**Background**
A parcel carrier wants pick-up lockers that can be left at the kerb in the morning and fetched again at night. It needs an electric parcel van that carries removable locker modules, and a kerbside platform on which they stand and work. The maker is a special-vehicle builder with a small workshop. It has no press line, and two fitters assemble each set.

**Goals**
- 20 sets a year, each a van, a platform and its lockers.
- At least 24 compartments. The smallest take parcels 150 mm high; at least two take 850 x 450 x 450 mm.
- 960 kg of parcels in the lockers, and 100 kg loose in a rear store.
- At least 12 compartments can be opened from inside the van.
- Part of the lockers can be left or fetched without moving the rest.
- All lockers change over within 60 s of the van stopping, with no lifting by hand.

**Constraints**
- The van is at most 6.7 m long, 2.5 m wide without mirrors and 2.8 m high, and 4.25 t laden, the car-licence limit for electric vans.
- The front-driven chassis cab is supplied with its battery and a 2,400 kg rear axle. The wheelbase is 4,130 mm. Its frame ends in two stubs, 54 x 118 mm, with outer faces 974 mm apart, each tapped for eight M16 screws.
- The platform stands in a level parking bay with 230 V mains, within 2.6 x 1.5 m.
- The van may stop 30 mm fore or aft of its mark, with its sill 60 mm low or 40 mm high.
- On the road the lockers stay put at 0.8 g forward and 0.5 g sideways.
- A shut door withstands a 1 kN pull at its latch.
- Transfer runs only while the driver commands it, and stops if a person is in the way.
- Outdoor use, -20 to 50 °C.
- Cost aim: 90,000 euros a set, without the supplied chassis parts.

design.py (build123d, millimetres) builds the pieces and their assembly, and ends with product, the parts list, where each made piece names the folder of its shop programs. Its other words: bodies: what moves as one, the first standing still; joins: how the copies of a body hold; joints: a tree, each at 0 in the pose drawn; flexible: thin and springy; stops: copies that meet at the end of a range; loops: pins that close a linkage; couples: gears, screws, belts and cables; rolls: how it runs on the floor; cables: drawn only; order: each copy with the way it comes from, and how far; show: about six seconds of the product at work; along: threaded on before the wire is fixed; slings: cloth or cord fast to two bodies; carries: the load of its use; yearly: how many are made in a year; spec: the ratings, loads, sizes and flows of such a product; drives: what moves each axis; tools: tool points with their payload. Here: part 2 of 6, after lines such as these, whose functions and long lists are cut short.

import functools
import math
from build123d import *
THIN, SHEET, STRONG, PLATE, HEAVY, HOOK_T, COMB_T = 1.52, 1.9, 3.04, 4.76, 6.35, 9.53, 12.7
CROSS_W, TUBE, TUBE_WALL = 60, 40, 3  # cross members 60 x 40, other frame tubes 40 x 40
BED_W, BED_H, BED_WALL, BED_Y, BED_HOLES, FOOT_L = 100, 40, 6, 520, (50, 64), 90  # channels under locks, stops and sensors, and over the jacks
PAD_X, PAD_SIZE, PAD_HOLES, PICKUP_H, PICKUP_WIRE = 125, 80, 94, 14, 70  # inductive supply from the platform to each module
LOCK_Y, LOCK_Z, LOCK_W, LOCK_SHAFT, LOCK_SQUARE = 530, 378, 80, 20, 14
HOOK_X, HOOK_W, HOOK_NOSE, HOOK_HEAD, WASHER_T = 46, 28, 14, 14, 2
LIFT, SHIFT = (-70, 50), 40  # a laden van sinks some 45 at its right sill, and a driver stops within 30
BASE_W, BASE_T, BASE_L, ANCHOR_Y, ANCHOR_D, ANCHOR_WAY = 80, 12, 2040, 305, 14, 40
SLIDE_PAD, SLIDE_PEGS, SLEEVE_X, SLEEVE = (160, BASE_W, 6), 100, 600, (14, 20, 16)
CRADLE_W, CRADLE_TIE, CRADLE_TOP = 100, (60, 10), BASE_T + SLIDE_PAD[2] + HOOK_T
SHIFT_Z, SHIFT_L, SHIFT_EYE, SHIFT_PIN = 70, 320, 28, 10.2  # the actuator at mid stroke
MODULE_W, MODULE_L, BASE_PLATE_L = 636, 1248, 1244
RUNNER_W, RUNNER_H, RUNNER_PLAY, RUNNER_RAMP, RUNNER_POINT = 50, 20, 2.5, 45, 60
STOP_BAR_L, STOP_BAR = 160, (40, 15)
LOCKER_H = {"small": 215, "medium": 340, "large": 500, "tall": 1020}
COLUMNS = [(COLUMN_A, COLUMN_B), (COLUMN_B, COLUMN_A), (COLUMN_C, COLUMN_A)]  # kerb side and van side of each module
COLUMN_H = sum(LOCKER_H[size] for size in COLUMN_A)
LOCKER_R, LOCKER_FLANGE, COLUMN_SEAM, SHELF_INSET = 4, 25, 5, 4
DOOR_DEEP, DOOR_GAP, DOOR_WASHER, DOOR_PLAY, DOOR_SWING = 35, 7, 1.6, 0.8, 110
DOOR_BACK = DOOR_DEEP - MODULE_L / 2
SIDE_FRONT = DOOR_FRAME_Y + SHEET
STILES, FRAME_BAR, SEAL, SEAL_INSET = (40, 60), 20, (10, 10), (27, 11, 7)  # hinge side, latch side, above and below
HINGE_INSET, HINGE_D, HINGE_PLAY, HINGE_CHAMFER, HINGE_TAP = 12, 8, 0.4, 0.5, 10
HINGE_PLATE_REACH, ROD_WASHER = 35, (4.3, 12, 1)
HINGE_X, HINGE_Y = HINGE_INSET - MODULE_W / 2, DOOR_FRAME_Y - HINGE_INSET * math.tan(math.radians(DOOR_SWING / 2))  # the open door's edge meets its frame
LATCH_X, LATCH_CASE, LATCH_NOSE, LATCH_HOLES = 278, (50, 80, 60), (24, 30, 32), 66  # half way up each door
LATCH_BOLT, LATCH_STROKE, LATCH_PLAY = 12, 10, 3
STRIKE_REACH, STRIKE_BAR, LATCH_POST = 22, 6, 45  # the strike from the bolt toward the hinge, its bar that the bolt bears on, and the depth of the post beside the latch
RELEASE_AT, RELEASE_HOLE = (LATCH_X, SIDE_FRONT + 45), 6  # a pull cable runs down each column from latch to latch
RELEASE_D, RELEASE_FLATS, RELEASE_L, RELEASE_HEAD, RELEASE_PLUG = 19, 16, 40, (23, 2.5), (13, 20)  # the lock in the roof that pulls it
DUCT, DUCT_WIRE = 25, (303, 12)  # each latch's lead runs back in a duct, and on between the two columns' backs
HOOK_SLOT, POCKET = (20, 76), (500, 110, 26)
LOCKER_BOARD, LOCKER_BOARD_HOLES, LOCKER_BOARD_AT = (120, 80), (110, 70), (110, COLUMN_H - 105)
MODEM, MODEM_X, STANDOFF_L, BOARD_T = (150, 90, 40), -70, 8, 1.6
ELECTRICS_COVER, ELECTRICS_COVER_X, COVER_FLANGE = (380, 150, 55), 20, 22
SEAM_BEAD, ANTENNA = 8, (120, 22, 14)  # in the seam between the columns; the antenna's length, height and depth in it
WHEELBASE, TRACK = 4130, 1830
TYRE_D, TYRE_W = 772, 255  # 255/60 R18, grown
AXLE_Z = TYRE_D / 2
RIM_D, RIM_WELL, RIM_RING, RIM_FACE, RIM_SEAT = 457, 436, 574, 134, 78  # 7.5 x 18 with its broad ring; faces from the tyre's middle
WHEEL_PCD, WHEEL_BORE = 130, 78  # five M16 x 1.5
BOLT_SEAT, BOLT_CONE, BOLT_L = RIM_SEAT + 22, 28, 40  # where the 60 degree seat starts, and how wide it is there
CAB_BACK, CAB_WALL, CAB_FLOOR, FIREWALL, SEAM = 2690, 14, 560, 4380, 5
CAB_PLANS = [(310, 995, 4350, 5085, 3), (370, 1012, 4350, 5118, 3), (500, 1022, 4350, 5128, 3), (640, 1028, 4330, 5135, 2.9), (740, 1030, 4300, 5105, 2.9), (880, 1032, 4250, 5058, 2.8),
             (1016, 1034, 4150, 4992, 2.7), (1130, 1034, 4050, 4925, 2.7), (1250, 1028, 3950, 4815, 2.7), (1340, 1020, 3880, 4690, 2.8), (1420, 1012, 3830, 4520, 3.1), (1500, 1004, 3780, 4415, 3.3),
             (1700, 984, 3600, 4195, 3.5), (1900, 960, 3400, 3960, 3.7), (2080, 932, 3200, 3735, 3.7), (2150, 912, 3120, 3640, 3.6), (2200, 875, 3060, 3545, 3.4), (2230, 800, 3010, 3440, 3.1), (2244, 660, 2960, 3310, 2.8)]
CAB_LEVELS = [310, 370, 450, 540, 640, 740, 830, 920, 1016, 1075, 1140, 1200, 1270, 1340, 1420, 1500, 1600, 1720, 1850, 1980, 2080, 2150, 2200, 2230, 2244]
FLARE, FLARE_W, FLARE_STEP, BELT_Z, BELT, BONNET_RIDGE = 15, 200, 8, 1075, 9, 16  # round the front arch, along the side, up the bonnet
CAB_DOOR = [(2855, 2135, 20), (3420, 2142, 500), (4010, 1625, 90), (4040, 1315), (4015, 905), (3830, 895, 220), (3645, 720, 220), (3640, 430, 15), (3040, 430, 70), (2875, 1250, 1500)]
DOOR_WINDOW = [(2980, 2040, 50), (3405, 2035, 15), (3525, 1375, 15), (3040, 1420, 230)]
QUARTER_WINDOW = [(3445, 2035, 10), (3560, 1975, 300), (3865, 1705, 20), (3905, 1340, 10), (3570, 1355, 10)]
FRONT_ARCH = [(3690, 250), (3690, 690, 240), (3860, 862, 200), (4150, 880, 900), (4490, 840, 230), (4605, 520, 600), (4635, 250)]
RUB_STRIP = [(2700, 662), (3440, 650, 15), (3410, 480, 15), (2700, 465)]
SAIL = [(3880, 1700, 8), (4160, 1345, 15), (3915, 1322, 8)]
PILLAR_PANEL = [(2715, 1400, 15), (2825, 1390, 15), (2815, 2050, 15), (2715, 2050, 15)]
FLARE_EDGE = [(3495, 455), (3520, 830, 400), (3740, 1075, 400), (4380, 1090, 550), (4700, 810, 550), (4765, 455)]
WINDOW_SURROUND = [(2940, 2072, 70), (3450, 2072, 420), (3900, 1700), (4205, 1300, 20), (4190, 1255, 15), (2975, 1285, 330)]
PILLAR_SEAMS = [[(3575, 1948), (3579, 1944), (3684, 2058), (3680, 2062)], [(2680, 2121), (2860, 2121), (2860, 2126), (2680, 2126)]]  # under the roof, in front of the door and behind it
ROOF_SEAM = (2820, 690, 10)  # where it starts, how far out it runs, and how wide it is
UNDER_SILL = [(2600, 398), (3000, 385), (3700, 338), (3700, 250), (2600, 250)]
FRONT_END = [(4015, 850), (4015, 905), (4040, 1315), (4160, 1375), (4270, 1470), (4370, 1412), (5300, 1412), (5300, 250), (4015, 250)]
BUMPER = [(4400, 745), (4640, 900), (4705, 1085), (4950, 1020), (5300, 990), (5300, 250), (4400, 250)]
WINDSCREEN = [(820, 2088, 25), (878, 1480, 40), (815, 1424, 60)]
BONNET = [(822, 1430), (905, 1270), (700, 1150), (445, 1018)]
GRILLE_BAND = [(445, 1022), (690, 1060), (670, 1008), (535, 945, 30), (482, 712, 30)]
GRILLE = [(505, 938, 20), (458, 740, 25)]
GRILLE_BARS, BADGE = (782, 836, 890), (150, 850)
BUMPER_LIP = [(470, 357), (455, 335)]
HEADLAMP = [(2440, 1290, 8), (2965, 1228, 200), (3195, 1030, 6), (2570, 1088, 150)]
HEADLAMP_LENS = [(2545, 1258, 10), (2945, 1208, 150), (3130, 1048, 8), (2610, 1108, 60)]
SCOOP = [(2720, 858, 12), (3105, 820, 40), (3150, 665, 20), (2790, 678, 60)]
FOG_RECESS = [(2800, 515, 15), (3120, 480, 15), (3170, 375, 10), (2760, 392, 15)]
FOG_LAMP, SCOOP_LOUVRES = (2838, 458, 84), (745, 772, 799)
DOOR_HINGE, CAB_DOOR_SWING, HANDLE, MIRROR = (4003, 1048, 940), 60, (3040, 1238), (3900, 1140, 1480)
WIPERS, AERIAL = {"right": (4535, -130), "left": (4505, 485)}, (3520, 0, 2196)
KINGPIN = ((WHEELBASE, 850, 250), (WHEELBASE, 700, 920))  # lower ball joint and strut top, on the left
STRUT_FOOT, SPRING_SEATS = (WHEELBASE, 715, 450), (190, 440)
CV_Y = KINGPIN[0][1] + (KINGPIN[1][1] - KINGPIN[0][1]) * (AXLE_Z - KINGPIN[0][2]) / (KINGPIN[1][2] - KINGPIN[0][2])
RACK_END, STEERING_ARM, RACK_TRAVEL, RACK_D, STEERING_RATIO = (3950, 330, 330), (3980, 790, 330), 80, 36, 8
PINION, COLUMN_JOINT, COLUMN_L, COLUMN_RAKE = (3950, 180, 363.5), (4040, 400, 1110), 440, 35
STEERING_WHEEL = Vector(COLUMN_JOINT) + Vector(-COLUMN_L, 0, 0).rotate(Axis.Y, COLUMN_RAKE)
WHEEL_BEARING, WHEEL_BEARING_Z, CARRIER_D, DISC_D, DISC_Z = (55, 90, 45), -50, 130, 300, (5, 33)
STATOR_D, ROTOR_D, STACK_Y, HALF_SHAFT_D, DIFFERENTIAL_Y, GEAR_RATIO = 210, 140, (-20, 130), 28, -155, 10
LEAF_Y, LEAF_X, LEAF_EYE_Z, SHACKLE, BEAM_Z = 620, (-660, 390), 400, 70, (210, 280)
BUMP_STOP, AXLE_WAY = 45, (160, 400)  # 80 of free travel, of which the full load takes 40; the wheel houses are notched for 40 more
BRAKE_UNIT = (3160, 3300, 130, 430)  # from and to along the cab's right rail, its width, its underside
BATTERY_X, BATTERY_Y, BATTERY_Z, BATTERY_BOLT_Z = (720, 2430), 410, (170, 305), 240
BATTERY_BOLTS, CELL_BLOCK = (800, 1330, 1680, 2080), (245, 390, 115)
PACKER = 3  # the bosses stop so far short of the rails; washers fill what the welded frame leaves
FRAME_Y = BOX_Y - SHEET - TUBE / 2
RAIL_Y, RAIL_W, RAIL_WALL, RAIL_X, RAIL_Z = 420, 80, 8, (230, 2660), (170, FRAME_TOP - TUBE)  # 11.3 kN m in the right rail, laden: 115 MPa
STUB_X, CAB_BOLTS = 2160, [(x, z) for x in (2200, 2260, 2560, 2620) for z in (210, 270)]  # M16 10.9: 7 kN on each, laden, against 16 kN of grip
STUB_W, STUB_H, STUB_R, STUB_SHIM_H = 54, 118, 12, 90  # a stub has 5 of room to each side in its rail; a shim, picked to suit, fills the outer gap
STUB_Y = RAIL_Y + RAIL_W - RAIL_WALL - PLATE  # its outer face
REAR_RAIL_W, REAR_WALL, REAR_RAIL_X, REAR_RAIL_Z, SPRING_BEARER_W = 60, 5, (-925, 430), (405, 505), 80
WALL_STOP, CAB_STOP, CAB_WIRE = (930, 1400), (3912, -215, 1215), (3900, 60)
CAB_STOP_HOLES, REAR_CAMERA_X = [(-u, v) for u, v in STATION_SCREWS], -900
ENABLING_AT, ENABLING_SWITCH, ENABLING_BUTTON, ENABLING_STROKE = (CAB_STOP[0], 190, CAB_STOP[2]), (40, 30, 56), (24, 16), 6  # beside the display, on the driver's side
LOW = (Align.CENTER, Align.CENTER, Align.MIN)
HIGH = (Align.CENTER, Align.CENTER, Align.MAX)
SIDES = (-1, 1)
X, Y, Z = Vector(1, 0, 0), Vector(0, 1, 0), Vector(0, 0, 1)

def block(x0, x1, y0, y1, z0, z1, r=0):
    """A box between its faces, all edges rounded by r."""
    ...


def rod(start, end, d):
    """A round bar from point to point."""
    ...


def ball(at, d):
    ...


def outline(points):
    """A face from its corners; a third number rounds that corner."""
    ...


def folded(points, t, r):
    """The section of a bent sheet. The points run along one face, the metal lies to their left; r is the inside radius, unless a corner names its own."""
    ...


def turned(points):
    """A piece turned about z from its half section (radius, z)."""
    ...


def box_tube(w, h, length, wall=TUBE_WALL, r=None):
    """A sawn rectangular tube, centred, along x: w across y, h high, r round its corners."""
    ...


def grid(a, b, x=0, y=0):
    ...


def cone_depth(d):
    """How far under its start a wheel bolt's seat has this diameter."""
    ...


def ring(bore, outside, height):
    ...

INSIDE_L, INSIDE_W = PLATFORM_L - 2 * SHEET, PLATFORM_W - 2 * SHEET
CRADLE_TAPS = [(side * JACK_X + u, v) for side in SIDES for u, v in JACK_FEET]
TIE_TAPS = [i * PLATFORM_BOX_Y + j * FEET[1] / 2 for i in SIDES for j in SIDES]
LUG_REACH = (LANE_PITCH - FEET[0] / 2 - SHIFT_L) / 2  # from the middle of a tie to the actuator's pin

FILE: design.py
def make_slide_pad():
    """Lies between base and cradle, under a jack; two screw heads keep it in place."""
    with BuildPart() as pad:
        with BuildSketch():
            RectangleRounded(*SLIDE_PAD[:2], 5)
            with GridLocations(SLIDE_PEGS, 0, 2, 1):
                Circle(4.5, mode=Mode.SUBTRACT)
        extrude(amount=SLIDE_PAD[2])
    return pad.part


def make_guide_sleeve():
    return ring(*SLEEVE)


def make_cradle_rail():
    """Its slots run on the base's sleeves, under washers that hold it down."""
    with BuildPart() as rail:
        with BuildSketch():
            Rectangle(INSIDE_L, CRADLE_W)
            with GridLocations(2 * SLEEVE_X, 0, 2, 1):
                SlotCenterToCenter(2 * SHIFT + 4, SLEEVE[1] + 1, mode=Mode.SUBTRACT)
            with Locations(*CRADLE_TAPS):
                Circle(4, mode=Mode.SUBTRACT)  # M8
        extrude(amount=HOOK_T)
    return rail.part


def make_cradle_tie():
    w, high = CRADLE_TIE
    with BuildPart() as tie:
        Box(w, 2 * BED_Y - CRADLE_W, high, align=LOW)
        with Locations(*[(0, y) for y in TIE_TAPS]):
            Hole(4)  # M8
    return tie.part


def make_cradle_long_tube():
    return box_tube(TUBE, TUBE, INSIDE_L - 2 * TUBE)


def make_cradle_end_tube():
    return box_tube(TUBE, TUBE, INSIDE_W)


def shift_lug(high):
    """Stands on a tie; the actuator's slotted eye goes over it."""
    foot, tip = CRADLE_TIE[0] / 2, LUG_REACH + 10
    return flat_sheet([(-foot, 0), (foot, 0), (tip, high - 20, 10), (tip, high + 12, 10), (LUG_REACH - 25, high + 12, 10), (-foot, 12)], PLATE, [((LUG_REACH, high), SHIFT_PIN)])


def make_base_lug():
    return shift_lug(SHIFT_Z - BASE_T)


def make_cradle_lug():
    return shift_lug(SHIFT_Z - CRADLE_TOP)


def actuator_eye(x, way):
    """A slotted eye at x, its root toward way."""
    half = SHIFT_EYE / 2
    with BuildPart() as eye:
        add(block(x - way * half, x + way * 20, -half, half, -half, half, 3))
        add([block(x - way * half, x + way * 11, -3.1, 3.1, -half, half), rod((x, -half, 0), (x, half, 0), SHIFT_PIN)], mode=Mode.SUBTRACT)
    return eye.part


def make_shift_actuator():
    """Along x from its rear pin, with the motor on top."""
    with BuildPart() as case:
        add([actuator_eye(0, 1), block(18, 63, -26, 26, -26, 72, 10), rod((60, 0, 0), (SHIFT_L - 72, 0, 0), 38), rod((60, 0, 46), (155, 0, 46), 42)])
        add(rod((63, 0, 0), (SHIFT_L, 0, 0), 25.1), mode=Mode.SUBTRACT)
    return case.part


def make_shift_rod():
    with BuildPart() as ram:
        add([actuator_eye(SHIFT_L, -1), rod((113, 0, 0), (SHIFT_L - 16, 0, 0), 25)])
    return ram.part


# ---------------------------------------------------------------- locker modules
def make_runner():
    """One slanted cut at each end ramps it onto the first roller, and points it away from the flanges, which lie to +x."""
    point, ramp = [math.tan(math.radians(angle)) for angle in (RUNNER_POINT, RUNNER_RAMP)]
    with BuildPart() as runner:
        Box(RUNNER_W, BASE_PLATE_L, RUNNER_H, align=LOW)
        for side in SIDES:
            split(bisect_by=Plane((-RUNNER_W / 2, side * (BASE_PLATE_L / 2 - 1), RUNNER_H), z_dir=(point, side, -ramp)), keep=Keep.BOTTOM)
    return runner.part


def make_stop_bar():
    with BuildPart() as bar:
        Box(STOP_BAR_L, *STOP_BAR)
    return bar.part


def make_module_base():
    with BuildPart() as base:
        with BuildSketch():
            RectangleRounded(MODULE_W, BASE_PLATE_L, 4)
            with PolarLocations(0, 2):
                with Locations((HINGE_X, HINGE_Y)):
                    Circle((HINGE_D + HINGE_PLAY) / 2, mode=Mode.SUBTRACT)
                with Locations(*[(side * HOOK_X, LOCK_Y + HOOK_W / 2 + 2 - HOOK_SLOT[1] / 2) for side in SIDES]):
                    RectangleRounded(*HOOK_SLOT, 2, mode=Mode.SUBTRACT)
            with Locations((PICKUP_WIRE + 5, 0)):  # the pickup's lead rises between the backs, which drain here
                SlotOverall(30, 6, mode=Mode.SUBTRACT)
        extrude(amount=PLATE)
    return base.part


def pan(w, length, high, t, r, flange=0):
    """Upside down on z = 0, with a flange at each end of x if one is given."""
    half = [(w / 2 + flange, t), (w / 2, t), (w / 2, high)] if flange else [(w / 2, 0), (w / 2, high)]
    with BuildPart() as piece:
        with BuildSketch(Plane.XZ):
            add(folded(half + [(-x, z) for x, z in half[::-1]], t, r))
        extrude(amount=length / 2 - r - t, both=True)
        with BuildSketch(Plane.YZ):
            add(folded([(length / 2, 0), (length / 2, high), (-length / 2, high), (-length / 2, 0)], t, r))
        extrude(amount=w / 2 - r - t, both=True)
    return piece.part


def make_hook_cover():
    """Welded all round, it shuts the hooks' slots off and makes a box beam of the base, from the hooks to the runners."""
    return pan(*POCKET, STRONG, 4)


def locker_side(size):
    """A channel along y, open to +x; its rounded edges draw the grooves between the lockers."""
    high = LOCKER_H[size] - SHEET
    with BuildPart() as side:
        with BuildSketch(Plane.XZ):
            add(folded([(LOCKER_FLANGE, high), (0, high), (0, 0), (LOCKER_FLANGE, 0)], THIN, LOCKER_R))
        extrude(amount=(-SIDE_FRONT - COLUMN_SEAM) / 2, both=True)
    return side.part


def clear_height(size):
    return LOCKER_H[size] - SHEET


def door_height(size):
    return clear_height(size) - 2 * DOOR_WASHER - DOOR_PLAY


def locker_door(size):
    """A pan, open to +y, with its hinge on the z axis."""
    high, bend = door_height(size), LOCKER_R + THIN
    left, right, front, back = -HINGE_INSET, MODULE_W - HINGE_INSET, -MODULE_L / 2 - HINGE_Y, DOOR_BACK - HINGE_Y
    with BuildPart() as door:
        with BuildSketch(Plane.XY.offset(bend)):
            add(folded([(left, back), (left, front), (right, front), (right, back)], THIN, LOCKER_R))
        extrude(amount=high - 2 * bend)
        with BuildSketch(Plane.YZ.offset(left + bend)):
            add(folded([(back, high), (front, high), (front, 0), (back, 0)], THIN, LOCKER_R))
        extrude(amount=MODULE_W - 2 * bend)
        Hole((HINGE_D + HINGE_PLAY) / 2)
    return door.part


def make_hinge_plate():
    """Welded into the top and the bottom corner of a door, it bears on the rod: 1.8 kN when an open door is pushed with 100 N, against 7 kN"""
    left, front, back = THIN - HINGE_INSET, LOCKER_R + THIN - MODULE_L / 2 - HINGE_Y, DOOR_BACK - THIN - HINGE_Y
    return flat_sheet([(left, front, 1), (HINGE_PLATE_REACH, front, 3), (HINGE_PLATE_REACH, back, 3), (left, back, 1)], PLATE, [((0, 0), HINGE_D + HINGE_PLAY)])


def make_door_strike():
    """A rib under the liner's window, welded to the door's face, edge and liner; the bolt drops through it. Its origin lies on the liner, under the bolt"""
    edge, face, deep = MODULE_W / 2 - THIN - LATCH_X, 2 * THIN - DOOR_DEEP, LATCH_BOLT + LATCH_PLAY
    with BuildPart() as strike:
        with BuildSketch():
            add(outline([(-STRIKE_REACH, face, 3), (edge, face, LOCKER_R + 1), (edge, 0, 1), (-STRIKE_REACH, 0, 3)]))
            with Locations((0, -STRIKE_BAR - deep / 2)):
                RectangleRounded(LATCH_BOLT + 2 * LATCH_PLAY, deep, 1, mode=Mode.SUBTRACT)
        extrude(amount=-PLATE)
    return strike.part


def latch_post(size):
    """Stands on edge behind the latch's stile, from shelf to shelf, stitch welded along the opening; with the side wall it makes a channel round the latch"""
    high = clear_height(size)
    return flat_sheet([(0, 0), (LATCH_POST, 0), (LATCH_POST, high), (0, high)], SHEET)


# Liner, frame, seal and latch are drawn as seen from the front: y up from the locker's floor, z toward the viewer
def door_liner(size):
    """Welded into the door's pan, it makes a closed box that doesn't twist; the latch reaches the strike through its window"""
    with BuildPart() as liner:
        with BuildSketch():
            with Locations((0, DOOR_WASHER + door_height(size) / 2)):
                RectangleRounded(MODULE_W - 2 * THIN, door_height(size) - 2 * THIN, LOCKER_R)
            with Locations((LATCH_X, clear_height(size) / 2)):
                RectangleRounded(*[side + 2 * LATCH_PLAY for side in LATCH_NOSE[:2]], 2, mode=Mode.SUBTRACT)
        extrude(amount=THIN)
    return liner.part


def door_frame(size):
    """Its bars stand on the front edges of the shelves and stiffen them; the lower one is a sill against rain"""
    high, (w, nose, _) = clear_height(size), LATCH_NOSE
    with BuildPart() as frame:
        with BuildSketch():
            with Locations((0, high / 2)):
                RectangleRounded(MODULE_W, high, LOCKER_R + THIN)
            with Locations(((STILES[0] - STILES[1]) / 2, high / 2)):
                RectangleRounded(MODULE_W - sum(STILES), high - 2 * FRAME_BAR, 8, mode=Mode.SUBTRACT)
            with Locations((LATCH_X, (high - LATCH_STROKE) / 2)):
                Rectangle(w + 1, nose + LATCH_STROKE + 1, mode=Mode.SUBTRACT)
            with Locations(*[(LATCH_X, (high + side * LATCH_HOLES) / 2) for side in SIDES]):
                Circle(2.25, mode=Mode.SUBTRACT)
        extrude(amount=SHEET)
    return frame.part


def door_seal(size):
    (w, high), (left, right, edge) = SEAL, SEAL_INSET
    outer = (MODULE_W - left - right, clear_height(size) - 2 * edge)
    with BuildPart() as seal:
        with BuildSketch():
            with Locations(((left - right) / 2, clear_height(size) / 2)):
                RectangleRounded(*outer, w + 6)
                RectangleRounded(outer[0] - 2 * w, outer[1] - 2 * w, 6, mode=Mode.SUBTRACT)
        extrude(amount=high)
    return seal.part


def locker_plate(inset, *holes):
    half, front = MODULE_W / 2 - SHELF_INSET, inset - MODULE_L / 2
    return flat_sheet([(-half, front, 4), (half, front, 4), (half, -COLUMN_SEAM), (-half, -COLUMN_SEAM)], SHEET, [((HINGE_X, HINGE_Y), HINGE_D + HINGE_PLAY), *holes])


def make_locker_shelf():
    return locker_plate(SHELF_INSET, (RELEASE_AT, RELEASE_HOLE))


def release_barrel(play=0):
    """The section of a release lock's barrel; its flats keep it from turning."""
    with BuildSketch(mode=Mode.PRIVATE) as section:
        Circle((RELEASE_D + play) / 2)
        Rectangle(2 * RELEASE_D, RELEASE_FLATS + play, mode=Mode.INTERSECT)
    return section.sketch


def make_locker_roof():
    """It reaches over the top door, and drips in front of it."""
    with BuildPart() as roof:
        add(locker_plate(0))
        extrude(Pos(RELEASE_AT) * release_barrel(0.3), SHEET, mode=Mode.SUBTRACT)
    return roof.part


def make_release_lock():
    """A quarter turn of the service key draws the pull cable, and with it every bolt of the column"""
    (head, high), (plug, deep) = RELEASE_HEAD, RELEASE_PLUG
    with BuildPart() as barrel:
        extrude(release_barrel(), -RELEASE_L)
        Cylinder(head / 2, high, align=LOW)
        chamfer(barrel.edges().group_by(Axis.Z)[-1], 1)
        with Locations((0, 0, high)):
            Hole(plug / 2 + 0.05, deep + 0.05)
    return barrel.part


def make_release_plug():
    """A sprung shutter keeps the rain out of its keyway."""
    d, deep = RELEASE_PLUG
    with BuildPart() as plug:
        with Locations((0, 0, RELEASE_HEAD[1])):
            Cylinder(d / 2, deep, align=HIGH)
            Box(2.3, 7.8, 1, align=HIGH, mode=Mode.SUBTRACT)
    return plug.part


def latch_levels(sizes):
    return [sum(LOCKER_H[below] for below in sizes[:k]) + clear_height(size) / 2 for k, size in enumerate(sizes)]


BACK_W, BACK_GAP = MODULE_W - 2 * THIN + 1, 2 * (COLUMN_SEAM - THIN)
MODEM_LUGS = [side * (MODEM[0] / 2 + 6) for side in SIDES]
LOCKER_STANDOFFS = grid(*LOCKER_BOARD_HOLES, *LOCKER_BOARD_AT) + [(MODEM_X + x, LOCKER_BOARD_AT[1]) for x in MODEM_LUGS]
COVER_SCREWS = grid(ELECTRICS_COVER[0] + COVER_FLANGE + 4, 90)
COVER_NUTS = [(ELECTRICS_COVER_X + x, LOCKER_BOARD_AT[1] + y) for x, y in COVER_SCREWS]
BACK_WIRE = (LOCKER_BOARD_AT[0], LOCKER_BOARD_AT[1] - 58)


def column_back(columns, holes=()):
    """With a hole behind each latch of the columns that it serves."""
    levels = {round(level) for sizes in columns for level in latch_levels(sizes)}
    corners = [(-BACK_W / 2, 0), (BACK_W / 2, 0), (BACK_W / 2, COLUMN_H), (-BACK_W / 2, COLUMN_H)]
    return flat_sheet(corners, THIN, [*[((DUCT_WIRE[0], level), DUCT_WIRE[1]) for level in levels], *holes])


def make_column_back():
    return column_back([inner for _, inner in COLUMNS])


def make_board_back():
    return column_back([kerb for kerb, _ in COLUMNS], [(BACK_WIRE, 30), *[(spot, 4.2) for spot in LOCKER_STANDOFFS], *[(spot, 5.4) for spot in COVER_NUTS]])


def make_seam_bead():
    """Sealant between the two backs, up both sides and across the top, round the antenna's lead"""
    half, top = BACK_W / 2, COLUMN_H - ANTENNA[2]
    side = [(half - SEAM_BEAD, 0), (half, 0), (half, top), (-half, top), (-half, 0), (SEAM_BEAD - half, 0)]
    with BuildPart() as bead:
        add(flat_sheet(side + [(SEAM_BEAD - half, top - SEAM_BEAD), (half - SEAM_BEAD, top - SEAM_BEAD)], BACK_GAP))
        add(rod((0, top - SEAM_BEAD, BACK_GAP / 2), (0, top, BACK_GAP / 2), 3.2), mode=Mode.SUBTRACT)
    return bead.part


def make_antenna():
    length, high, _ = ANTENNA
    return flat_sheet([(-length / 2, 0), (length / 2, 0), (length / 2, high, 6), (-length / 2, high, 6)], BACK_GAP - 0.2)


def make_lead_duct():
    length = -COLUMN_SEAM - SIDE_FRONT - LATCH_CASE[2] - 1
    with BuildPart() as duct:
        Box(DUCT, DUCT, length, align=LOW)
        Box(DUCT - 2.4, DUCT - 2.4, length, align=LOW, mode=Mode.SUBTRACT)
    return duct.part


def make_hinge_rod():
    """It drops through roof, doors, shelves and base; a screw and a washer at each end keep it there."""
    length = PLATE + COLUMN_H
    with BuildPart() as pin:
        Cylinder(HINGE_D / 2, length, align=LOW)
        chamfer(pin.edges().filter_by(GeomType.CIRCLE), HINGE_CHAMFER)
        with Locations(Pos(0, 0, length), Rot(180, 0, 0)):
            Hole(2, HINGE_TAP)  # M4
            Hole(1.65, HINGE_TAP + 3)
    return pin.part


BOLT_Z = SHEET + DOOR_GAP + THIN + STRIKE_BAR + 0.5  # from the back of the frame to the bolt's locking face


def make_latch():
    """Gear motor, Hall sensor, ejector and release lever in one case behind the stile; its nose reaches into the door, and the shut door covers its screws."""
    (w, high, deep), (nose_w, nose, reach) = LATCH_CASE, LATCH_NOSE
    with BuildPart() as latch:
        add(block(-15, w - 15, -high / 2, high / 2, -deep, 0))
        Box(nose_w, nose, reach, align=LOW)
        add(block(-LATCH_BOLT / 2 - 0.1, LATCH_BOLT / 2 + 0.1, -nose / 2, 2 + LATCH_STROKE, BOLT_Z - 0.1, BOLT_Z + LATCH_BOLT + 0.1), mode=Mode.SUBTRACT)
        with GridLocations(0, LATCH_HOLES, 1, 2):
            Cylinder(2, 12, align=HIGH, mode=Mode.SUBTRACT)  # M4
    return latch.part


def make_latch_bolt():
    tip, front = -LATCH_NOSE[1] / 2 - LATCH_STROKE, BOLT_Z + LATCH_BOLT
    with BuildPart() as bolt:
        with BuildSketch(Plane.YZ):  # the ramp lets the door be pushed shut
            Polygon((2, BOLT_Z), (2, front), (tip + 8, front), (tip, BOLT_Z + 1), (tip, BOLT_Z), align=None)
        extrude(amount=LATCH_BOLT / 2, both=True)
    return bolt.part


def board(size, holes):
    with BuildPart() as bare:
        with BuildSketch():
            Rectangle(*size)
            with Locations(*grid(*holes)):
                Circle(1.6, mode=Mode.SUBTRACT)
        extrude(amount=BOARD_T)
    return bare.part


def make_locker_board():
    return board(LOCKER_BOARD, LOCKER_BOARD_HOLES)


def make_locker_modem():
    with BuildPart() as case:
        Box(MODEM[0] + 24, 16, BOARD_T, align=LOW)
        add(block(-MODEM[0] / 2, MODEM[0] / 2, -MODEM[1] / 2, MODEM[1] / 2, 0, MODEM[2], 3))
        with Locations(*[(x, 0) for x in MODEM_LUGS]):
            Hole(1.7)
    return case.part


def make_electrics_cover():
    with BuildPart() as cover:
        add(pan(*ELECTRICS_COVER, THIN, 2, COVER_FLANGE))
        with Locations(*COVER_SCREWS):
            Hole(2.25)
    return cover.part


# ---------------------------------------------------------------- cab
def ease(value):
    value = min(max(value, 0), 1)
    return value * value * (3 - 2 * value)


def cab_plan(z):
    """Half width, start of the turn, nose and squareness at any height."""
    below, above = next(((a, b) for a, b in zip(CAB_PLANS, CAB_PLANS[1:]) if z <= b[0]), CAB_PLANS[-2:])
    share = (z - below[0]) / (above[0] - below[0])
    return [a + (b - a) * share for a, b in zip(below[1:], above[1:])]


def cab_section(z, out):
    """The cab's outline at a height, grown by out, with the arch flares, the belt crease and the bonnet's raised middle."""
    half, turn, nose, n = cab_plan(z)
    low, high = cab_plan(z - 8), cab_plan(z + 8)
    half += out * min(math.hypot(1, (high[0] - low[0]) / 16), 2)
    nose += out * min(math.hypot(1, (high[2] - low[2]) / 16), 2.4)
    back = CAB_BACK - out
    spots = [(back + (turn - back) * k / 13, half) for k in range(13)]
    for k in range(15):  # a superellipse, stepped evenly round
        a = math.radians(90 - 90 * k / 14)
        r = (math.cos(a) ** n + math.sin(a) ** n) ** (-1 / n)
        spots.append((turn + (nose - turn) * r * math.cos(a), half * r * math.sin(a)))
    left = []
    for x, y in spots:
        from_arch = (abs((x - WHEELBASE - 20) / 470) ** 3 + (max(z - 340, 0) / 530) ** 3) ** (1 / 3) * 500 - 500
        swell = FLARE * ease((FLARE_W + 50 - from_arch) / 110) - BELT * ease((z - BELT_Z + 60) / 60) * ease((BELT_Z + 260 - z) / 240) * ease((4000 - x) / 400)
        ridge = BONNET_RIDGE * ease((z - 1016) / 100) * ease((1420 - z) / 120) * ease((470 + 0.5 * (z - 1016) - y) / 110 + 0.5)
        left.append((x + ridge, y + swell * ease((y - 600) / 300)))
    points = [(x, y, z + out * ease((z - 2080) / 150)) for x, y in left + [(x, -y) for x, y in left[-2::-1]]]
    return Wire([Edge.make_spline([Vector(p) for p in points], parameters=list(range(len(points)))), Edge.make_line(points[-1], points[0])])


@functools.cache
def cab_body(out=0):
    """The cab as one solid, grown or shrunk by out."""
    return Solid.make_loft([cab_section(z, out) for z in CAB_LEVELS])


def grown(points, by):
    face = outline(points)
    return Face(face.outer_wire().offset_2d(by, kind=Kind.INTERSECTION)) if by else face


def from_side(points, by=0, y0=600, y1=1400):
    """An outline seen from the side, drawn through from y0 to y1."""
    return Solid.extrude(Plane.XZ.offset(-y0) * grown(points, by), Y * (y1 - y0))


def from_front(half, by=0, x0=3500):
    return Solid.extrude(Plane.YZ.offset(x0) * grown(half + [(-p[0], *p[1:]) for p in half[::-1]], by), X * 2000)


CORNER = Plane(origin=(1750, 1750, 0), x_dir=(1, -1, 0), z_dir=(-1, -1, 0))


def from_corner(points, by=0):
    return Solid.extrude(CORNER * grown(points, by), -CORNER.z_dir * 2000)


def both(*shapes):
    return [*shapes, *[shape.mirror(Plane.XZ) for shape in shapes]]


def largest(shape):
    return max(shape.solids(), key=lambda solid: solid.volume)


def layer(region, outer, inner):
    """What lies in a region between two depths of the cab's skin."""
    return largest(largest(cab_body(outer) & region) - cab_body(inner))


def skin_y(x, z):
    """How far out the cab's side lies."""
    half, turn, nose, n = cab_plan(z)
    return half * (1 - max((x - turn) / (nose - turn), 0) ** n) ** (1 / n)


def skin_x(y, z):
    """How far forward the cab's front lies."""
    half, turn, nose, n = cab_plan(z)
    return turn + (nose - turn) * (1 - (abs(y) / half) ** n) ** (1 / n)


def groove(region, points, **words):
    """The seam round a panel."""
    return (region(points, SEAM / 2, **words) - region(points, -SEAM / 2, **words)) - cab_body(-CAB_WALL / 2)


ACROSS = dict(y0=-1400)


@functools.cache
def cab_skin():
    """With the crisp edge of the arch flares, the sunk surround of the side windows, and the mirrors' sails in it."""
    body = cab_body() + both(largest(cab_body(FLARE_STEP) & from_side(FLARE_EDGE))) - both(largest(from_side(WINDOW_SURROUND) - cab_body(-4)))
    return body + both(largest(cab_body(10) & from_side(SAIL))) - cab_body(-CAB_WALL) - both(from_side(FRONT_ARCH)) - from_side(UNDER_SILL, **ACROSS)


@functools.cache
def front_end():
    """Wings and bonnet, still in one."""
    panels = largest(cab_skin() & from_side(FRONT_END, **ACROSS)) - from_side(BUMPER, **ACROSS) - both(from_corner(HEADLAMP)) - from_front(GRILLE_BAND, x0=4700)
    return largest(panels - groove(from_front, BONNET))


def spindle_holes():
    return [rod((*spot, 1370), (*spot, 1450), 30.1) for spot in WIPERS.values()]


def make_cab_shell():
    with BuildPart() as shell:
        add(largest(cab_skin() - from_side(FRONT_END, **ACROSS) - both(from_side(CAB_DOOR, SEAM)) - from_front(WINDSCREEN)))
        add(groove(from_side, FRONT_END, **ACROSS), mode=Mode.SUBTRACT)
        start, y, wide = ROOF_SEAM
        sunk = [from_side(PILLAR_PANEL), block(start, 3750, y - wide / 2, y + wide / 2, 2070, 2260), *map(from_side, PILLAR_SEAMS)]
        add(both(*[largest(region - cab_body(-6)) for region in sunk]), mode=Mode.SUBTRACT)
        add(both(layer(largest(from_side(RUB_STRIP) - from_side(CAB_DOOR, SEAM + 1)), 10, -6)))
        add(block(CAB_BACK + 5, 3670, -940, 940, CAB_FLOOR - 10, CAB_FLOOR))  # floor, footwell and firewall
        add(block(3660, FIREWALL - 400, -520, 520, CAB_FLOOR - 10, CAB_FLOOR))
        add(Solid.extrude(Plane.XZ.offset(520) * folded([(FIREWALL - 420, CAB_FLOOR - 10), (FIREWALL - 400, CAB_FLOOR - 10), (FIREWALL - 150, 900), (FIREWALL - 150, 1380)], 10, 10), Y * 1040))
        add(both(block(3670, 3680, 510, 945, 400, 905), block(3670, 4230, 510, 520, 550, 905), block(3670, 4010, 510, 945, 895, 905)))  # wheel boxes
        add([block(2780, 3300, y - 22, y + 22, 2238, 2249, 4) for y in range(-480, 481, 160)])  # ribs of the roof
        hinge = Vector(DOOR_HINGE)  # its pin, and the lug that stops the door
        add(both(rod(hinge - Z * 50, hinge + Z * 35, 7), block(3900, 3975, 940, 1024, 895, 903), Location(hinge, (0, 0, -CAB_DOOR_SWING)) * block(-8, 0, -88, -60, -40, -8)))
        add([rod(PINION, COLUMN_JOINT, 40), rod((*CAB_WIRE, 500), (*CAB_WIRE, 600), 24), *spindle_holes(), rod(AERIAL, Vector(AERIAL) + Z * 40, 52)], mode=Mode.SUBTRACT)
    return largest(shell.part)


@functools.cache
def make_wing_left():
    with BuildPart() as wing:
        add(max((front_end() - from_front(BONNET)).solids(), key=lambda solid: solid.center().Y))
        add(groove(from_side, FRONT_END, **ACROSS), mode=Mode.SUBTRACT)
        add(groove(from_side, BUMPER, **ACROSS), mode=Mode.SUBTRACT)
        add([from_side(CAB_DOOR, SEAM), from_front(WINDSCREEN)], mode=Mode.SUBTRACT)
    return largest(wing.part)


def make_bonnet():
    with BuildPart() as bonnet:
        add(largest(front_end() & from_front(BONNET)))
        add([block(skin_x(y, 1385) - 32, skin_x(y, 1385) + 32, y - 8, y + 8, 1300, 1440) for y in range(-480, 481, 32)], mode=Mode.SUBTRACT)  # air intake
        add(spindle_holes(), mode=Mode.SUBTRACT)
    return largest(bonnet.part)


def make_bumper():
    flared = cab_body() + both(largest(cab_body(FLARE_STEP) & from_side(FLARE_EDGE)))
    thick = largest(largest(flared & from_side(BUMPER, **ACROSS)) - cab_body(-50) - both(from_side(FRONT_ARCH)))
    recesses = [largest(region - cab_body(-deep)) for region, deep in ((from_corner(SCOOP, 22), 8), (from_corner(SCOOP), 30), (from_corner(FOG_RECESS), 30))]
    with BuildPart() as bumper:
        add(thick)
        add([*both(from_corner(HEADLAMP)), from_front(GRILLE_BAND, x0=4700)], mode=Mode.SUBTRACT)
        for recess in recesses:
            add(both(recess), mode=Mode.SUBTRACT)
        add(layer(from_front(BUMPER_LIP, x0=4700), 14, -30))
        add([block(4900, 5200, y - 31, y + 31, 615, 660) for y in range(-360, 361, 80)], mode=Mode.SUBTRACT)  # the row of slots
        add(block(4900, 5200, -465, 465, 358, 408), mode=Mode.SUBTRACT)  # lower intake
        add(both(fog_lamp()), mode=Mode.SUBTRACT)
        add(both(*[layer(from_corner([(2762, z - 4), (2868, z - 4), (2868, z + 4), (2762, z + 4)]), -6, -45) for z in SCOOP_LOUVRES]))
    return largest(bumper.part)


def fog_lamp():
    along, z, d = FOG_LAMP
    return CORNER.offset(-1530).location * Pos(along, z, 0) * turned([(0, 0), (d / 2, 0), (d / 2, -75, 12), (0, -75)]).solid()


def make_fog_lamp_left():
    with BuildPart() as lamp:
        add(fog_lamp())
    return lamp.part


@functools.cache
def make_headlamp_left():
    with BuildPart() as lamp:
        add(layer(from_corner(HEADLAMP), 3, -70))
        add(from_corner(HEADLAMP_LENS), mode=Mode.SUBTRACT)
    return largest(lamp.part)


@functools.cache
def make_headlamp_lens_left():
    return layer(from_corner(HEADLAMP_LENS), 6, -60)


def make_grille_band():
    with BuildPart() as band:
        add(layer(from_front(GRILLE_BAND, x0=4700), 6, -45))
        add([from_front(GRILLE), *both(from_corner(HEADLAMP))], mode=Mode.SUBTRACT)
    return largest(band.part)


def make_grille():
    edges = [700, *GRILLE_BARS, 980]
    with BuildPart() as grille:
        add(layer(from_front(GRILLE, x0=4700), -4, -45))
        add([block(4700, 5200, y - 42, y + 42, max(low + 9, 750), min(high - 9, 929)) for low, high in zip(edges, edges[1:]) for y in (-376, -282, -188, -94, 94, 188, 282, 376)], mode=Mode.SUBTRACT)
        add(rod((5030, 0, BADGE[1]), (5082, 0, BADGE[1]), BADGE[0]))  # plain boss in the middle
    return largest(grille.part)


def make_windscreen():
    return layer(from_front(WINDSCREEN), -2, -9)


@functools.cache
def make_cab_door_left():
    x, z = HANDLE
    y = skin_y(x, z) - BELT / 2
    with BuildPart() as door:
        add(largest(cab_skin() & from_side(CAB_DOOR)))
        add(layer(largest(from_side(RUB_STRIP) & from_side(CAB_DOOR, -1)), 10, -6))
        add([from_side(DOOR_WINDOW), from_side(QUARTER_WINDOW)], mode=Mode.SUBTRACT)
        with BuildSketch(Plane.XZ.offset(8 - y)):  # the handle's plate, with its dish
            with Locations((x, z)):
                RectangleRounded(135, 230, 55)
        extrude(amount=-18)
        with BuildSketch(Plane.XZ.offset(-y - 1)):
            with Locations((x, z)):
                RectangleRounded(90, 140, 40)
        extrude(amount=-20, mode=Mode.SUBTRACT)
        add(block(x - 17, x + 17, y - 4, y + 34, z - 100, z + 100, 14))
        add(block(3130, 3600, 955, 1018, 600, 1300, 20))  # inner trim
        hinge = Vector(DOOR_HINGE)
        add(Pos(hinge) * block(0, 8, -90, -2, -28, -8))  # check arm
        add(rod(hinge - Z * 60, hinge + Z * 35.1, 7.2), mode=Mode.SUBTRACT)
    return largest(door.part)

@functools.cache
def make_door_glass_left():
    return layer(from_side(DOOR_WINDOW), -7, -12)


@functools.cache
def make_quarter_glass_left():
    return layer(from_side(QUARTER_WINDOW), -5, -10)


@functools.cache
def make_mirror_left():
    x, y, z = MIRROR
    with BuildPart() as mirror:
        with BuildSketch(Plane.YZ.offset(x - 55)):
            add(outline([(y - 85, z - 195, 35), (y + 95, z - 195, 45), (y + 90, z + 195, 80), (y - 85, z + 195, 45)]))
        extrude(amount=125)
        fillet(mirror.faces().sort_by(Axis.X)[-1].edges(), 34)
        with BuildSketch(Plane.YZ.offset(x - 55)):
            add(grown([(y - 85, z - 195, 35), (y + 95, z - 195, 45), (y + 90, z + 195, 80), (y - 85, z + 195, 45)], -12))
        extrude(amount=8, mode=Mode.SUBTRACT)
        core = block(x - 100, x + 67, y - 82, y + 89, z - 190, z + 190, 31)
        add([block(x - 60, x + 75, y + 10, y + 100, z + rise, z + rise + 4) - core for rise in (-138, 14)], mode=Mode.SUBTRACT)  # seams of the shell
        add(block(x - 25, x + 40, y + 80, y + 99, z - 130, z + 10, 8))  # indicator
        add(block(x + 45, x + 84, y - 52, y - 4, z - 148, z + 98, 12))  # the yoke between its arms
        for rise in (-120, 70):
            add(rod((x + 35, y - 40, z + rise), (x + 60, 1050, z + rise), 50))
        add(block(x + 25, x + 95, 1030, 1075, z - 155, z + 105, 18))
        add(block(x + 40, x + 90, 1005, 1040, z - 150, z - 60))
    return largest(mirror.part - make_cab_door_left())


def wiper(x, y):
    """Spindle, arm and blade; it lies to the right, along the foot of the windscreen."""
    def over(along, lift):
        z = 1445 + along / 9
        return (skin_x(y - along, z) + lift, y - along, z + 0.8 * lift)

    with BuildPart() as arm:
        add(rod((x, y, 1385), (x, y, 1456), 30))
        for points, w, high in (([(x, y - 4, 1445), over(220, 38), over(430, 14)], 18, 12), ([over(along, 12) for along in (150, 290, 430, 560, 680)], 12, 10)):
            with BuildLine() as path:
                Spline(*points)
            with BuildSketch(Plane(path.line @ 0, z_dir=path.line % 0)):
                Rectangle(w, high)
            sweep(path=path.line)
    return arm.part


def make_aerial():
    with BuildPart() as aerial:
        add(turned([(0, 0), (26, 0), (26, 14), (18, 30, 8), (0, 36)]))
        add(rod((0, 0, 24), (-50, 0, 60), 14))
        add(rod((-45, 0, 56), (-440, 0, 325), 3))
    return aerial.part


def make_seat():
    with BuildPart() as seat:
        add(block(-190, 190, -190, 190, 0, 280))
        add(block(-230, 270, -250, 250, 270, 410, 50))
        add(Location((-230, 0, 370), (0, -12, 0)) * block(-60, 60, -240, 240, 0, 640, 50))
        add(Location((-230, 0, 370), (0, -12, 0)) * block(-45, 50, -120, 120, 620, 850, 40))
    return seat.part


ENABLING_HOLES = [Vector(ENABLING_AT) + Z * side * ENABLING_SWITCH[2] / 2 for side in SIDES]


def make_dashboard():
    with BuildPart() as dash:
        with BuildSketch(Plane.XZ):
            add(outline([(FIREWALL - 160, 950), (FIREWALL - 160, 1370), (3960, 1350, 60), (3930, 1100, 60), (4050, 950, 40)]))
        extrude(amount=860, both=True)
        add(block(3925, 4100, 230, 550, 1300, 1420, 35))  # instrument hood
        add(block(3912, 3990, -150, 150, 1150, 1330, 8))  # docking display
        add(block(CAB_STOP[0], 3990, CAB_STOP[1] - 45, CAB_STOP[1] + 45, CAB_STOP[2] - 45, CAB_STOP[2] + 45))
        add([rod((CAB_STOP[0], CAB_STOP[1] + u, CAB_STOP[2] + v), (CAB_STOP[0] + 14, CAB_STOP[1] + u, CAB_STOP[2] + v), 4) for u, v in CAB_STOP_HOLES], mode=Mode.SUBTRACT)  # M4
        x, y, z = ENABLING_AT
        add(block(x, 3990, y - 30, y + 30, z - 45, z + 45))
        add([rod(spot, spot + X * 14, 5) for spot in ENABLING_HOLES], mode=Mode.SUBTRACT)  # M5
        add([rod(PINION, COLUMN_JOINT, 40), rod(COLUMN_JOINT, STEERING_WHEEL, 30.1), ball(COLUMN_JOINT, 60)], mode=Mode.SUBTRACT)
    return dash.part


# ---------------------------------------------------------------- running gear of the base van
def make_cab_frame():
    """Rails, cross members, subframe, strut towers and wheel liners; its stubs reach half a metre back into the box's rails, and their round noses lead them in."""
    web, outer, under = STUB_Y - STUB_W, STUB_Y, CAB_FLOOR - 10
    low, high, mouth = (sum(RAIL_Z) - STUB_H) / 2, (sum(RAIL_Z) + STUB_H) / 2, RAIL_X[1] + 5
    top = Vector(KINGPIN[1])
    side = [(mouth, low), (2950, low), (3200, 450), (4930, 450), (4930, under), (3000, under), (2760, high), (mouth, high)]
    liner = (from_side(FRONT_ARCH, 8, 521, 1000) - from_side(FRONT_ARCH, 0, 529, 1100)) & block(3600, 4700, 500, 1100, under, 1000)
    with BuildPart() as frame:
        add(both(block(STUB_X, mouth + 50, web, outer, low, high, STUB_R), from_side(side, 0, web, outer), largest(liner & cab_body(-50))))
        add(both(rod((top.X, top.Y + 5, 800), (top.X, top.Y + 5, top.Z), 200)), mode=Mode.SUBTRACT)
        add([block(x, x + 60, -web, web, 470, under) for x in (3100, 4870)])
        add(both(block(3790, 4420, 370, 430, 205, 260), block(3790, 3840, 380, 440, 250, 460), block(4370, 4420, 380, 440, 250, 460)))
        add([block(RACK_END[0] - 30, RACK_END[0] + 30, -380, 380, 215, RACK_END[2] - 32), block(WHEELBASE + 150, WHEELBASE + 200, -380, 380, 215, 430)])
        add(both(block(4240, 4300, web, 530, under - 10, 945), block(4040, 4300, 525, 800, top.Z, 945)))
        add(both(ball(top, 40.1), *[rod((x, outer, z), (x, outer - 38, z), 16) for x, z in CAB_BOLTS]), mode=Mode.SUBTRACT)  # M16
    return largest(frame.part)


def make_brake_unit():
    """The anti-lock modulator and the parking brake's puller, under the cab's floor."""
    x0, x1, w, low = BRAKE_UNIT
    with BuildPart() as unit:
        add([block(x0, x1, -STUB_Y - w, -STUB_Y, low, CAB_FLOOR - 10, 6), rod((x1, -STUB_Y - w / 2, low + 55), (x1 + 70, -STUB_Y - w / 2, low + 55), 76)])
    return unit.part


def make_wishbone_left():
    x, y, z = KINGPIN[0]
    with BuildPart() as wishbone:
        with BuildSketch(Plane.XY.offset(205)):
            add(outline([(x + 40, 430), (x + 28, y + 25, 24), (x - 28, y + 25, 24), (x - 35, 570, 60), (3860, 470), (3860, 430), (3940, 430), (x - 50, 480, 20), (x - 40, 430)]))
        extrude(amount=20)
        add([rod((x, y, 220), (x, y, z), 18), ball((x, y, z), 36)])
    return wishbone.part


STRUT = Plane(STRUT_FOOT, x_dir=X, z_dir=Vector(KINGPIN[1]) - Vector(STRUT_FOOT))
LEFT_FRONT = Plane((WHEELBASE, TRACK / 2, AXLE_Z), x_dir=X, z_dir=Y)


def carrier():
    """The ring that holds a wheel bearing, from the tyre's middle."""
    return Pos(0, 0, WHEEL_BEARING_Z) * ring(WHEEL_BEARING[1], CARRIER_D, WHEEL_BEARING[2])


@functools.cache
def make_knuckle_left():
    low, arm, x = Vector(KINGPIN[0]), Vector(STEERING_ARM), WHEELBASE
    with BuildPart() as knuckle:
        add(LEFT_FRONT * carrier())
        add([rod(low, low + (Vector(KINGPIN[1]) - low).normalized() * 58, 60), block(x - 25, x + 25, 862, 905, 275, 335), block(x - 25, x + 25, 866, 905, 438, 490), block(x - 34, x + 34, 680, 890, 450, 500, 6)])
        add([rod((x - 42, 884, 346), arm + Z * 32, 28), rod(arm - Z * 12, arm + Z * 50, 50)])
        add(Solid.extrude(Pos(arm - Z * 20) * outline([(0, 10), (-60, -35), (60, -35)]), Z * 34), mode=Mode.SUBTRACT)  # room for the tie rod
        add([ball(low, 36.1), ball(arm, 34.1), STRUT * rod((0, 0, -10), (0, 0, 80), 54), LEFT_FRONT * rod((0, 0, -60), (0, 0, 0), WHEEL_BEARING[1])], mode=Mode.SUBTRACT)
    return largest(knuckle.part)


def make_strut():
    length, (low, high) = (Vector(KINGPIN[1]) - Vector(STRUT_FOOT)).length, SPRING_SEATS
    with BuildPart() as strut:
        add(turned([(0, 0), (27, 0), (27, low - 8), (65, low - 8), (65, low), (27, low), (27, 320), (12, 320), (12, high), (65, high), (65, high + 6), (12, high + 10), (12, length), (0, length)]))
        add(ball((0, 0, length), 40))
    return strut.part


def make_strut_coil():
    wire, mean, turns = 14, 55, 5
    high = SPRING_SEATS[1] - SPRING_SEATS[0] - wire
    with BuildPart() as coil:
        with BuildLine() as path:
            Helix(high / turns, high, mean, center=(0, 0, wire / 2))
        with BuildSketch(Plane(path.line @ 0, z_dir=path.line % 0)):
            Circle(wire / 2)
        sweep(path=path.line, is_frenet=True)
    return coil.part


def wheel_hub(driven):
    """Hub and brake disc in one, from the tyre's middle; a driven hub ends in the bell of its constant-velocity joint."""
    journal, cv, seat = WHEEL_BEARING[0] / 2 - 0.05, CV_Y - TRACK / 2, RIM_SEAT
    inner = [(0, cv), (48, cv), (48, -55, 14), (journal, -55)] if driven else [(0, -68), (36, -68), (36, -50.1), (journal, -50.1)]
    with BuildPart() as hub:
        add(turned([*inner, (journal, -4.9), (36, -4.9), (36, seat - 18), (77, seat - 18), (77, DISC_Z[0]), (DISC_D / 2, DISC_Z[0]), (DISC_D / 2, DISC_Z[1]), (85, DISC_Z[1]), (85, seat),
                    (WHEEL_BORE / 2 - 0.05, seat), (WHEEL_BORE / 2 - 0.05, seat + 14), (0, seat + 14)]))
        add([rod((*spot, seat - 18), (*spot, seat), 16) for spot in WHEEL_BOLTS], mode=Mode.SUBTRACT)  # M16
        if driven:
            add(ball((0, 0, cv), 60.1), mode=Mode.SUBTRACT)
    return hub.part


WHEEL_BOLTS = [tuple(Vector(-WHEEL_PCD / 2, 0).rotate(Axis.Z, 72 * k))[:2] for k in range(5)]


def calliper():
    with BuildPart() as body:
        add([block(55, 120, -40, 40, -34, -12), block(105, 182, -70, 70, -36, 56, 12)])
        add([rod((0, 0, -60), (0, 0, 0), CARRIER_D), rod((0, 0, DISC_Z[0] - 0.5), (0, 0, DISC_Z[1] + 0.5), DISC_D + 4)], mode=Mode.SUBTRACT)
    return body.part


def make_rim():
    """Five twin spokes in a broad flat ring; one pair points along +x."""
    well, seat, face = RIM_WELL / 2, RIM_D / 2, RIM_FACE - 12
    with BuildPart() as rim:
        add(turned([(well, -100), (245, -100), (245, -95), (seat, -95), (seat, 128), (RIM_RING / 2, 128), (RIM_RING / 2, RIM_FACE, 3), (well + 4, RIM_FACE), (well, RIM_FACE - 6)]))
        add(rod((0, 0, RIM_SEAT), (0, 0, face), 208))
        for k in range(5):
            with BuildSketch(Plane.YZ.rotated((0, 0, 72 * k)).offset(70)):
                with Locations((-36, 0), (36, 0)):
                    Polygon((-25, RIM_SEAT + 14), (25, RIM_SEAT + 14), (25, face - 10), (14, face), (-14, face), (-25, face - 10), align=None)
            extrude(amount=well - 66)
        add(rod((0, 0, RIM_SEAT), (0, 0, 127.9), 2 * seat + 40) - rod((0, 0, 0), (0, 0, 140), 2 * seat), mode=Mode.SUBTRACT)
        add(turned([(0, RIM_SEAT), (WHEEL_BORE / 2, RIM_SEAT), (WHEEL_BORE / 2, RIM_SEAT + 16), (29, RIM_SEAT + 16), (29, face - 8), (44, face), (0, face)]), mode=Mode.SUBTRACT)
        with Locations(*[(*spot, face) for spot in WHEEL_BOLTS]):
            CounterBoreHole(8.5, 17.5, face - BOLT_SEAT, 60)
        with Locations(*[(*spot, BOLT_SEAT) for spot in WHEEL_BOLTS]):
            Cone(8.5, BOLT_CONE / 2, cone_depth(17), align=HIGH, mode=Mode.SUBTRACT)
        add(rod((-well - 2, 0, 96), (-well + 22, 0, 122), 10))  # valve
    return rim.part


def make_tyre():
    bead, r, half = RIM_D / 2, TYRE_D / 2, TYRE_W / 2
    rib = [(330, half), (329, half + 1.5), (325, half + 1.5), (324, half)]  # round the sidewall
    return turned([(bead, -95), (247, -95), (285, -half, 40), (r - 5, -half, 46), (r, -30, 400), (r, 30, 400), (r - 5, half, 46), *rib, (bead, half), (bead, half - 16), (r - 20, half - 14, 34), (r - 20, 14 - half, 34), (290, 14 - half, 28), (252, -80), (bead, -80)])


def make_drive_case():
    """Water jacket, planetary reduction and differential on the axle's line; its z is the van's y."""
    shaft = HALF_SHAFT_D / 2 + 0.05
    with BuildPart() as case:
        add(turned([(shaft, -270), (60, -270), (140, -230, 20), (140, -60), (125, -60), (125, 200, 15), (45, 200), (45, 225), (shaft, 225)]))
        add([block(-50, 150, -140, -100, -220, 180), block(100, 150, -40, 40, -220, 180)])  # seat of the inverter, and mounting foot
        add(turned([(0, -120.5), (25.05, -120.5), (25.05, -55), (STATOR_D / 2, -55), (STATOR_D / 2, 165), (25.05, 165), (25.05, 185.5), (0, 185.5)]), mode=Mode.SUBTRACT)
    return case.part


def make_drive_stator():
    bore, r = ROTOR_D / 2 + 0.7, STATOR_D / 2
    low, high = STACK_Y
    return turned([(bore, low), (bore + 4, low), (bore + 4, low - 28, 8), (r - 6, low - 28, 8), (r - 6, low), (r, low), (r, high), (r - 6, high), (r - 6, high + 28, 8), (bore + 4, high + 28, 8), (bore + 4, high), (bore, high)])


def make_drive_rotor():
    bore, (low, high) = HALF_SHAFT_D / 2 + 1, STACK_Y
    return turned([(bore, -120), (25, -120), (25, low), (ROTOR_D / 2, low), (ROTOR_D / 2, high), (25, high), (25, 185), (bore, 185)])


def half_shaft(side):
    """From the differential to the ball of the outer joint, which lies at the origin; a boot covers the inner joint."""
    r, boot = HALF_SHAFT_D / 2, CV_Y - (225 if side > 0 else 270) - 1
    length = CV_Y - side * DIFFERENTIAL_Y - 0.25
    with BuildPart() as shaft:
        add(turned([(0, 0), (0, -length), (r, -length), (r, -boot), (42, -boot), (42, 50 - boot), (34, 60 - boot), (38, 70 - boot), (26, 80 - boot), (30, 90 - boot), (r, 105 - boot), (r, 0)]))
        Sphere(30)
    return shaft.part


def make_inverter():
    with BuildPart() as case:
        add(block(4080, 4400, -250, 200, AXLE_Z + 140, 660, 10))
        add([block(4110, 4370, y - 5, y + 5, 655, 672) for y in range(-210, 171, 38)])
    return case.part


def make_charger():
    with BuildPart() as case:
        add(block(4400, 4620, -230, 170, 550, 680, 10))
    return case.part


def make_radiator():
    with BuildPart() as radiator:
        add([block(4880, 4920, -400, 400, CAB_FLOOR - 10, 900), rod((4820, 0, 725), (4885, 0, 725), 330), rod((4800, -330, 600), (4885, -330, 600), 80)])  # core, fan shroud and pump
        add(rod((4820, 0, 725), (4878, 0, 725), 316) - rod((4820, 0, 725), (4878, 0, 725), 110), mode=Mode.SUBTRACT)
    return radiator.part


def make_rack_housing():
    x, _, z = RACK_END
    way = (Vector(COLUMN_JOINT) - Vector(PINION)).normalized()
    with BuildPart() as housing:
        add([rod((x, -230, z), (x, 230, z), 64), block(x - 25, x + 25, -200, 200, z - 32, z), rod(Vector(PINION) - way * 20, Vector(PINION) + way * 100, 60)])
        add([rod((x - 85, -190, z + 10), (x - 85, -30, z + 10), 90), block(x - 125, x, -225, -185, z - 28, z + 50, 15)])  # assist motor and its belt case
        add([rod((x, -240, z), (x, 240, z), RACK_D + 0.1), ball(PINION, 32), rod(PINION, COLUMN_JOINT, 24.1)], mode=Mode.SUBTRACT)
    return housing.part


def make_rack():
    x, y, z = RACK_END
    with BuildPart() as rack:
        add(rod((x, -y, z), (x, y, z), RACK_D))
        add(both(ball(RACK_END, 30.1)), mode=Mode.SUBTRACT)
    return rack.part


def make_tie_rod():
    length = math.dist(RACK_END, STEERING_ARM)
    with BuildPart() as link:
        add([ball((0, 0, 0), 30), rod((0, 0, 0), (0, 0, length), 16), ball((0, 0, length), 34)])
    return link.part


def make_lower_column():
    with BuildPart() as shaft:
        add([ball((0, 0, 0), 30), rod((0, 0, 0), (0, 0, math.dist(PINION, COLUMN_JOINT) - 25.05), 24)])
    return shaft.part


def make_steering_wheel():
    with BuildPart() as wheel:
        add([ball((0, 0, 0), 50), rod((0, 0, 0), (0, 0, COLUMN_L - 30), 30), turned([(0, COLUMN_L - 60), (70, COLUMN_L - 60), (80, COLUMN_L + 5, 20), (0, COLUMN_L + 5)])])
        add([block(-20, 20, -168, 168, COLUMN_L - 14, COLUMN_L - 6), block(-168, 0, -20, 20, COLUMN_L - 14, COLUMN_L - 6)])
        add(turned([(159, COLUMN_L - 18, 14), (191, COLUMN_L - 18, 14), (191, COLUMN_L + 16, 14), (159, COLUMN_L + 16, 14)]))
    return wheel.part


def make_rear_beam():
    """A box tube, cranked up to the wheel bearings, with the bump stops."""
    low, high = BEAM_Z
    wheel = Plane((0, TRACK / 2, AXLE_Z), x_dir=X, z_dir=Y)
    with BuildPart() as beam:
        add(block(-40, 40, -800, 800, low, high, 8))
        add(block(-34, 34, -760, 760, low + 6, high - 6), mode=Mode.SUBTRACT)
        add(both(block(-45, 45, 770, 830, low, AXLE_Z + 40, 6), wheel * turned([(0, -100), (CARRIER_D / 2, -100), (CARRIER_D / 2, WHEEL_BEARING_Z), (40, WHEEL_BEARING_Z), (40, -72), (0, -72)]).solid(), (wheel * carrier()).solid()))
        add(both(Pos(0, RAIL_Y + REAR_RAIL_W / 2, high) * turned([(0, 0), (28, 0), (20, BUMP_STOP, 8), (0, BUMP_STOP)]).solid()))
    return beam.part


def make_rear_leaf():
    """One parabolic leaf, lying on the beam, with an eye at each end."""
    seat = BEAM_Z[1]
    with BuildPart() as leaf:
        with BuildSketch(Plane.XZ):
            add(outline([(LEAF_X[0], LEAF_EYE_Z - 24), (-130, seat, 1100), (130, seat, 500), (LEAF_X[1], LEAF_EYE_Z - 24), (LEAF_X[1], LEAF_EYE_Z - 8), (130, seat + 36, 500), (-130, seat + 36, 1100), (LEAF_X[0], LEAF_EYE_Z - 8)]))
            with Locations(*[(x, LEAF_EYE_Z) for x in LEAF_X]):
                Circle(26)
                Circle(8, mode=Mode.SUBTRACT)
        extrude(amount=35, both=True)
        add(block(-60, 60, -45, 45, seat, seat + 50, 4))  # clamp plate and U-bolts
    return leaf.part


def make_leaf_hanger():
    high = REAR_RAIL_Z[1] - LEAF_EYE_Z
    with BuildPart() as hanger:
        with BuildSketch(Plane.YZ):
            add(folded([(42, -25), (42, high), (-42, high), (-42, -25)], 6, 4))
        extrude(amount=30, both=True)
        add(rod((0, -50, 0), (0, 50, 0), 16))
    return hanger.part


def make_leaf_shackle():
    """Lets the leaf's rear eye go back as the leaf flattens."""
    with BuildPart() as shackle:
        with BuildSketch(Plane.XZ.offset(36), Plane.XZ.offset(-42)):
            with Locations((0, SHACKLE / 2)):
                SlotCenterToCenter(SHACKLE, 44, rotation=90)
        extrude(amount=6)
        add([rod((0, -50, z), (0, 50, z), 16) for z in (0, SHACKLE)])
    return shackle.part


def make_shackle_hanger():
    high = REAR_RAIL_Z[1] - LEAF_EYE_Z
    with BuildPart() as hanger:
        add([block(-24, 24, -42, 42, high - 6, high), block(-20, 20, -35, 35, SHACKLE, high), rod((0, -35, SHACKLE), (0, 35, SHACKLE), 44)])
        add(rod((0, -35, SHACKLE), (0, 35, SHACKLE), 16), mode=Mode.SUBTRACT)
    return hanger.part


def make_damper():
    foot, head = Vector(58, 0, BEAM_Z[1] - 30), Vector(LEAF_X[1], 0, 470)
    with BuildPart() as damper:
        add([block(40, 80, -20, 20, foot.Z - 25, foot.Z + 20), rod(foot.add((10, 0, 6)), foot + (head - foot) * 0.6, 46), rod(foot + (head - foot) * 0.55, head, 20), block(head.X - 18, head.X + 18, -20, 20, 450, REAR_RAIL_Z[1])])
    return damper.part


def make_battery_tray():
    (x0, x1), (z0, z1) = BATTERY_X, BATTERY_Z
    with BuildPart() as tray:
        add(block(x0, x1, -BATTERY_Y, BATTERY_Y, z0, z1 - 2))
        add(block(x0 + 5, x1 - 5, 5 - BATTERY_Y, BATTERY_Y - 5, z0 + 8, z1), mode=Mode.SUBTRACT)
        add(both(*[rod((x, BATTERY_Y - 17, BATTERY_BOLT_Z), (x, RAIL_Y - PACKER, BATTERY_BOLT_Z), 36) for x in BATTERY_BOLTS]))
        add(both(*[rod((x, RAIL_Y - PACKER - 21, BATTERY_BOLT_Z), (x, RAIL_Y, BATTERY_BOLT_Z), 12) for x in BATTERY_BOLTS]), mode=Mode.SUBTRACT)  # M12
    return tray.part


def make_battery_lid():
    with BuildPart() as lid:
        add(block(*BATTERY_X, -BATTERY_Y, BATTERY_Y, BATTERY_Z[1] - 2, BATTERY_Z[1]))
    return lid.part


def make_cell_block():
    w, length, high = CELL_BLOCK
    with BuildPart() as cells:
        Box(w, length, high, align=LOW)
        with Locations(*[(side * (w / 2 - 25), 0, high) for side in SIDES]):  # bus bars
            Box(24, length - 40, 4, align=LOW)
    return cells.part


def make_battery_switch_box():
    """Fuse, contactors, pre-charge and the cells' management unit."""
    with BuildPart() as case:
        add(block(BATTERY_X[1] - 160, BATTERY_X[1] - 15, -340, 340, BATTERY_Z[0] + 8, BATTERY_Z[1] - 15, 6))
    return case.part


# ---------------------------------------------------------------- frame of the box
INNER_Y = FRAME_Y - TUBE / 2
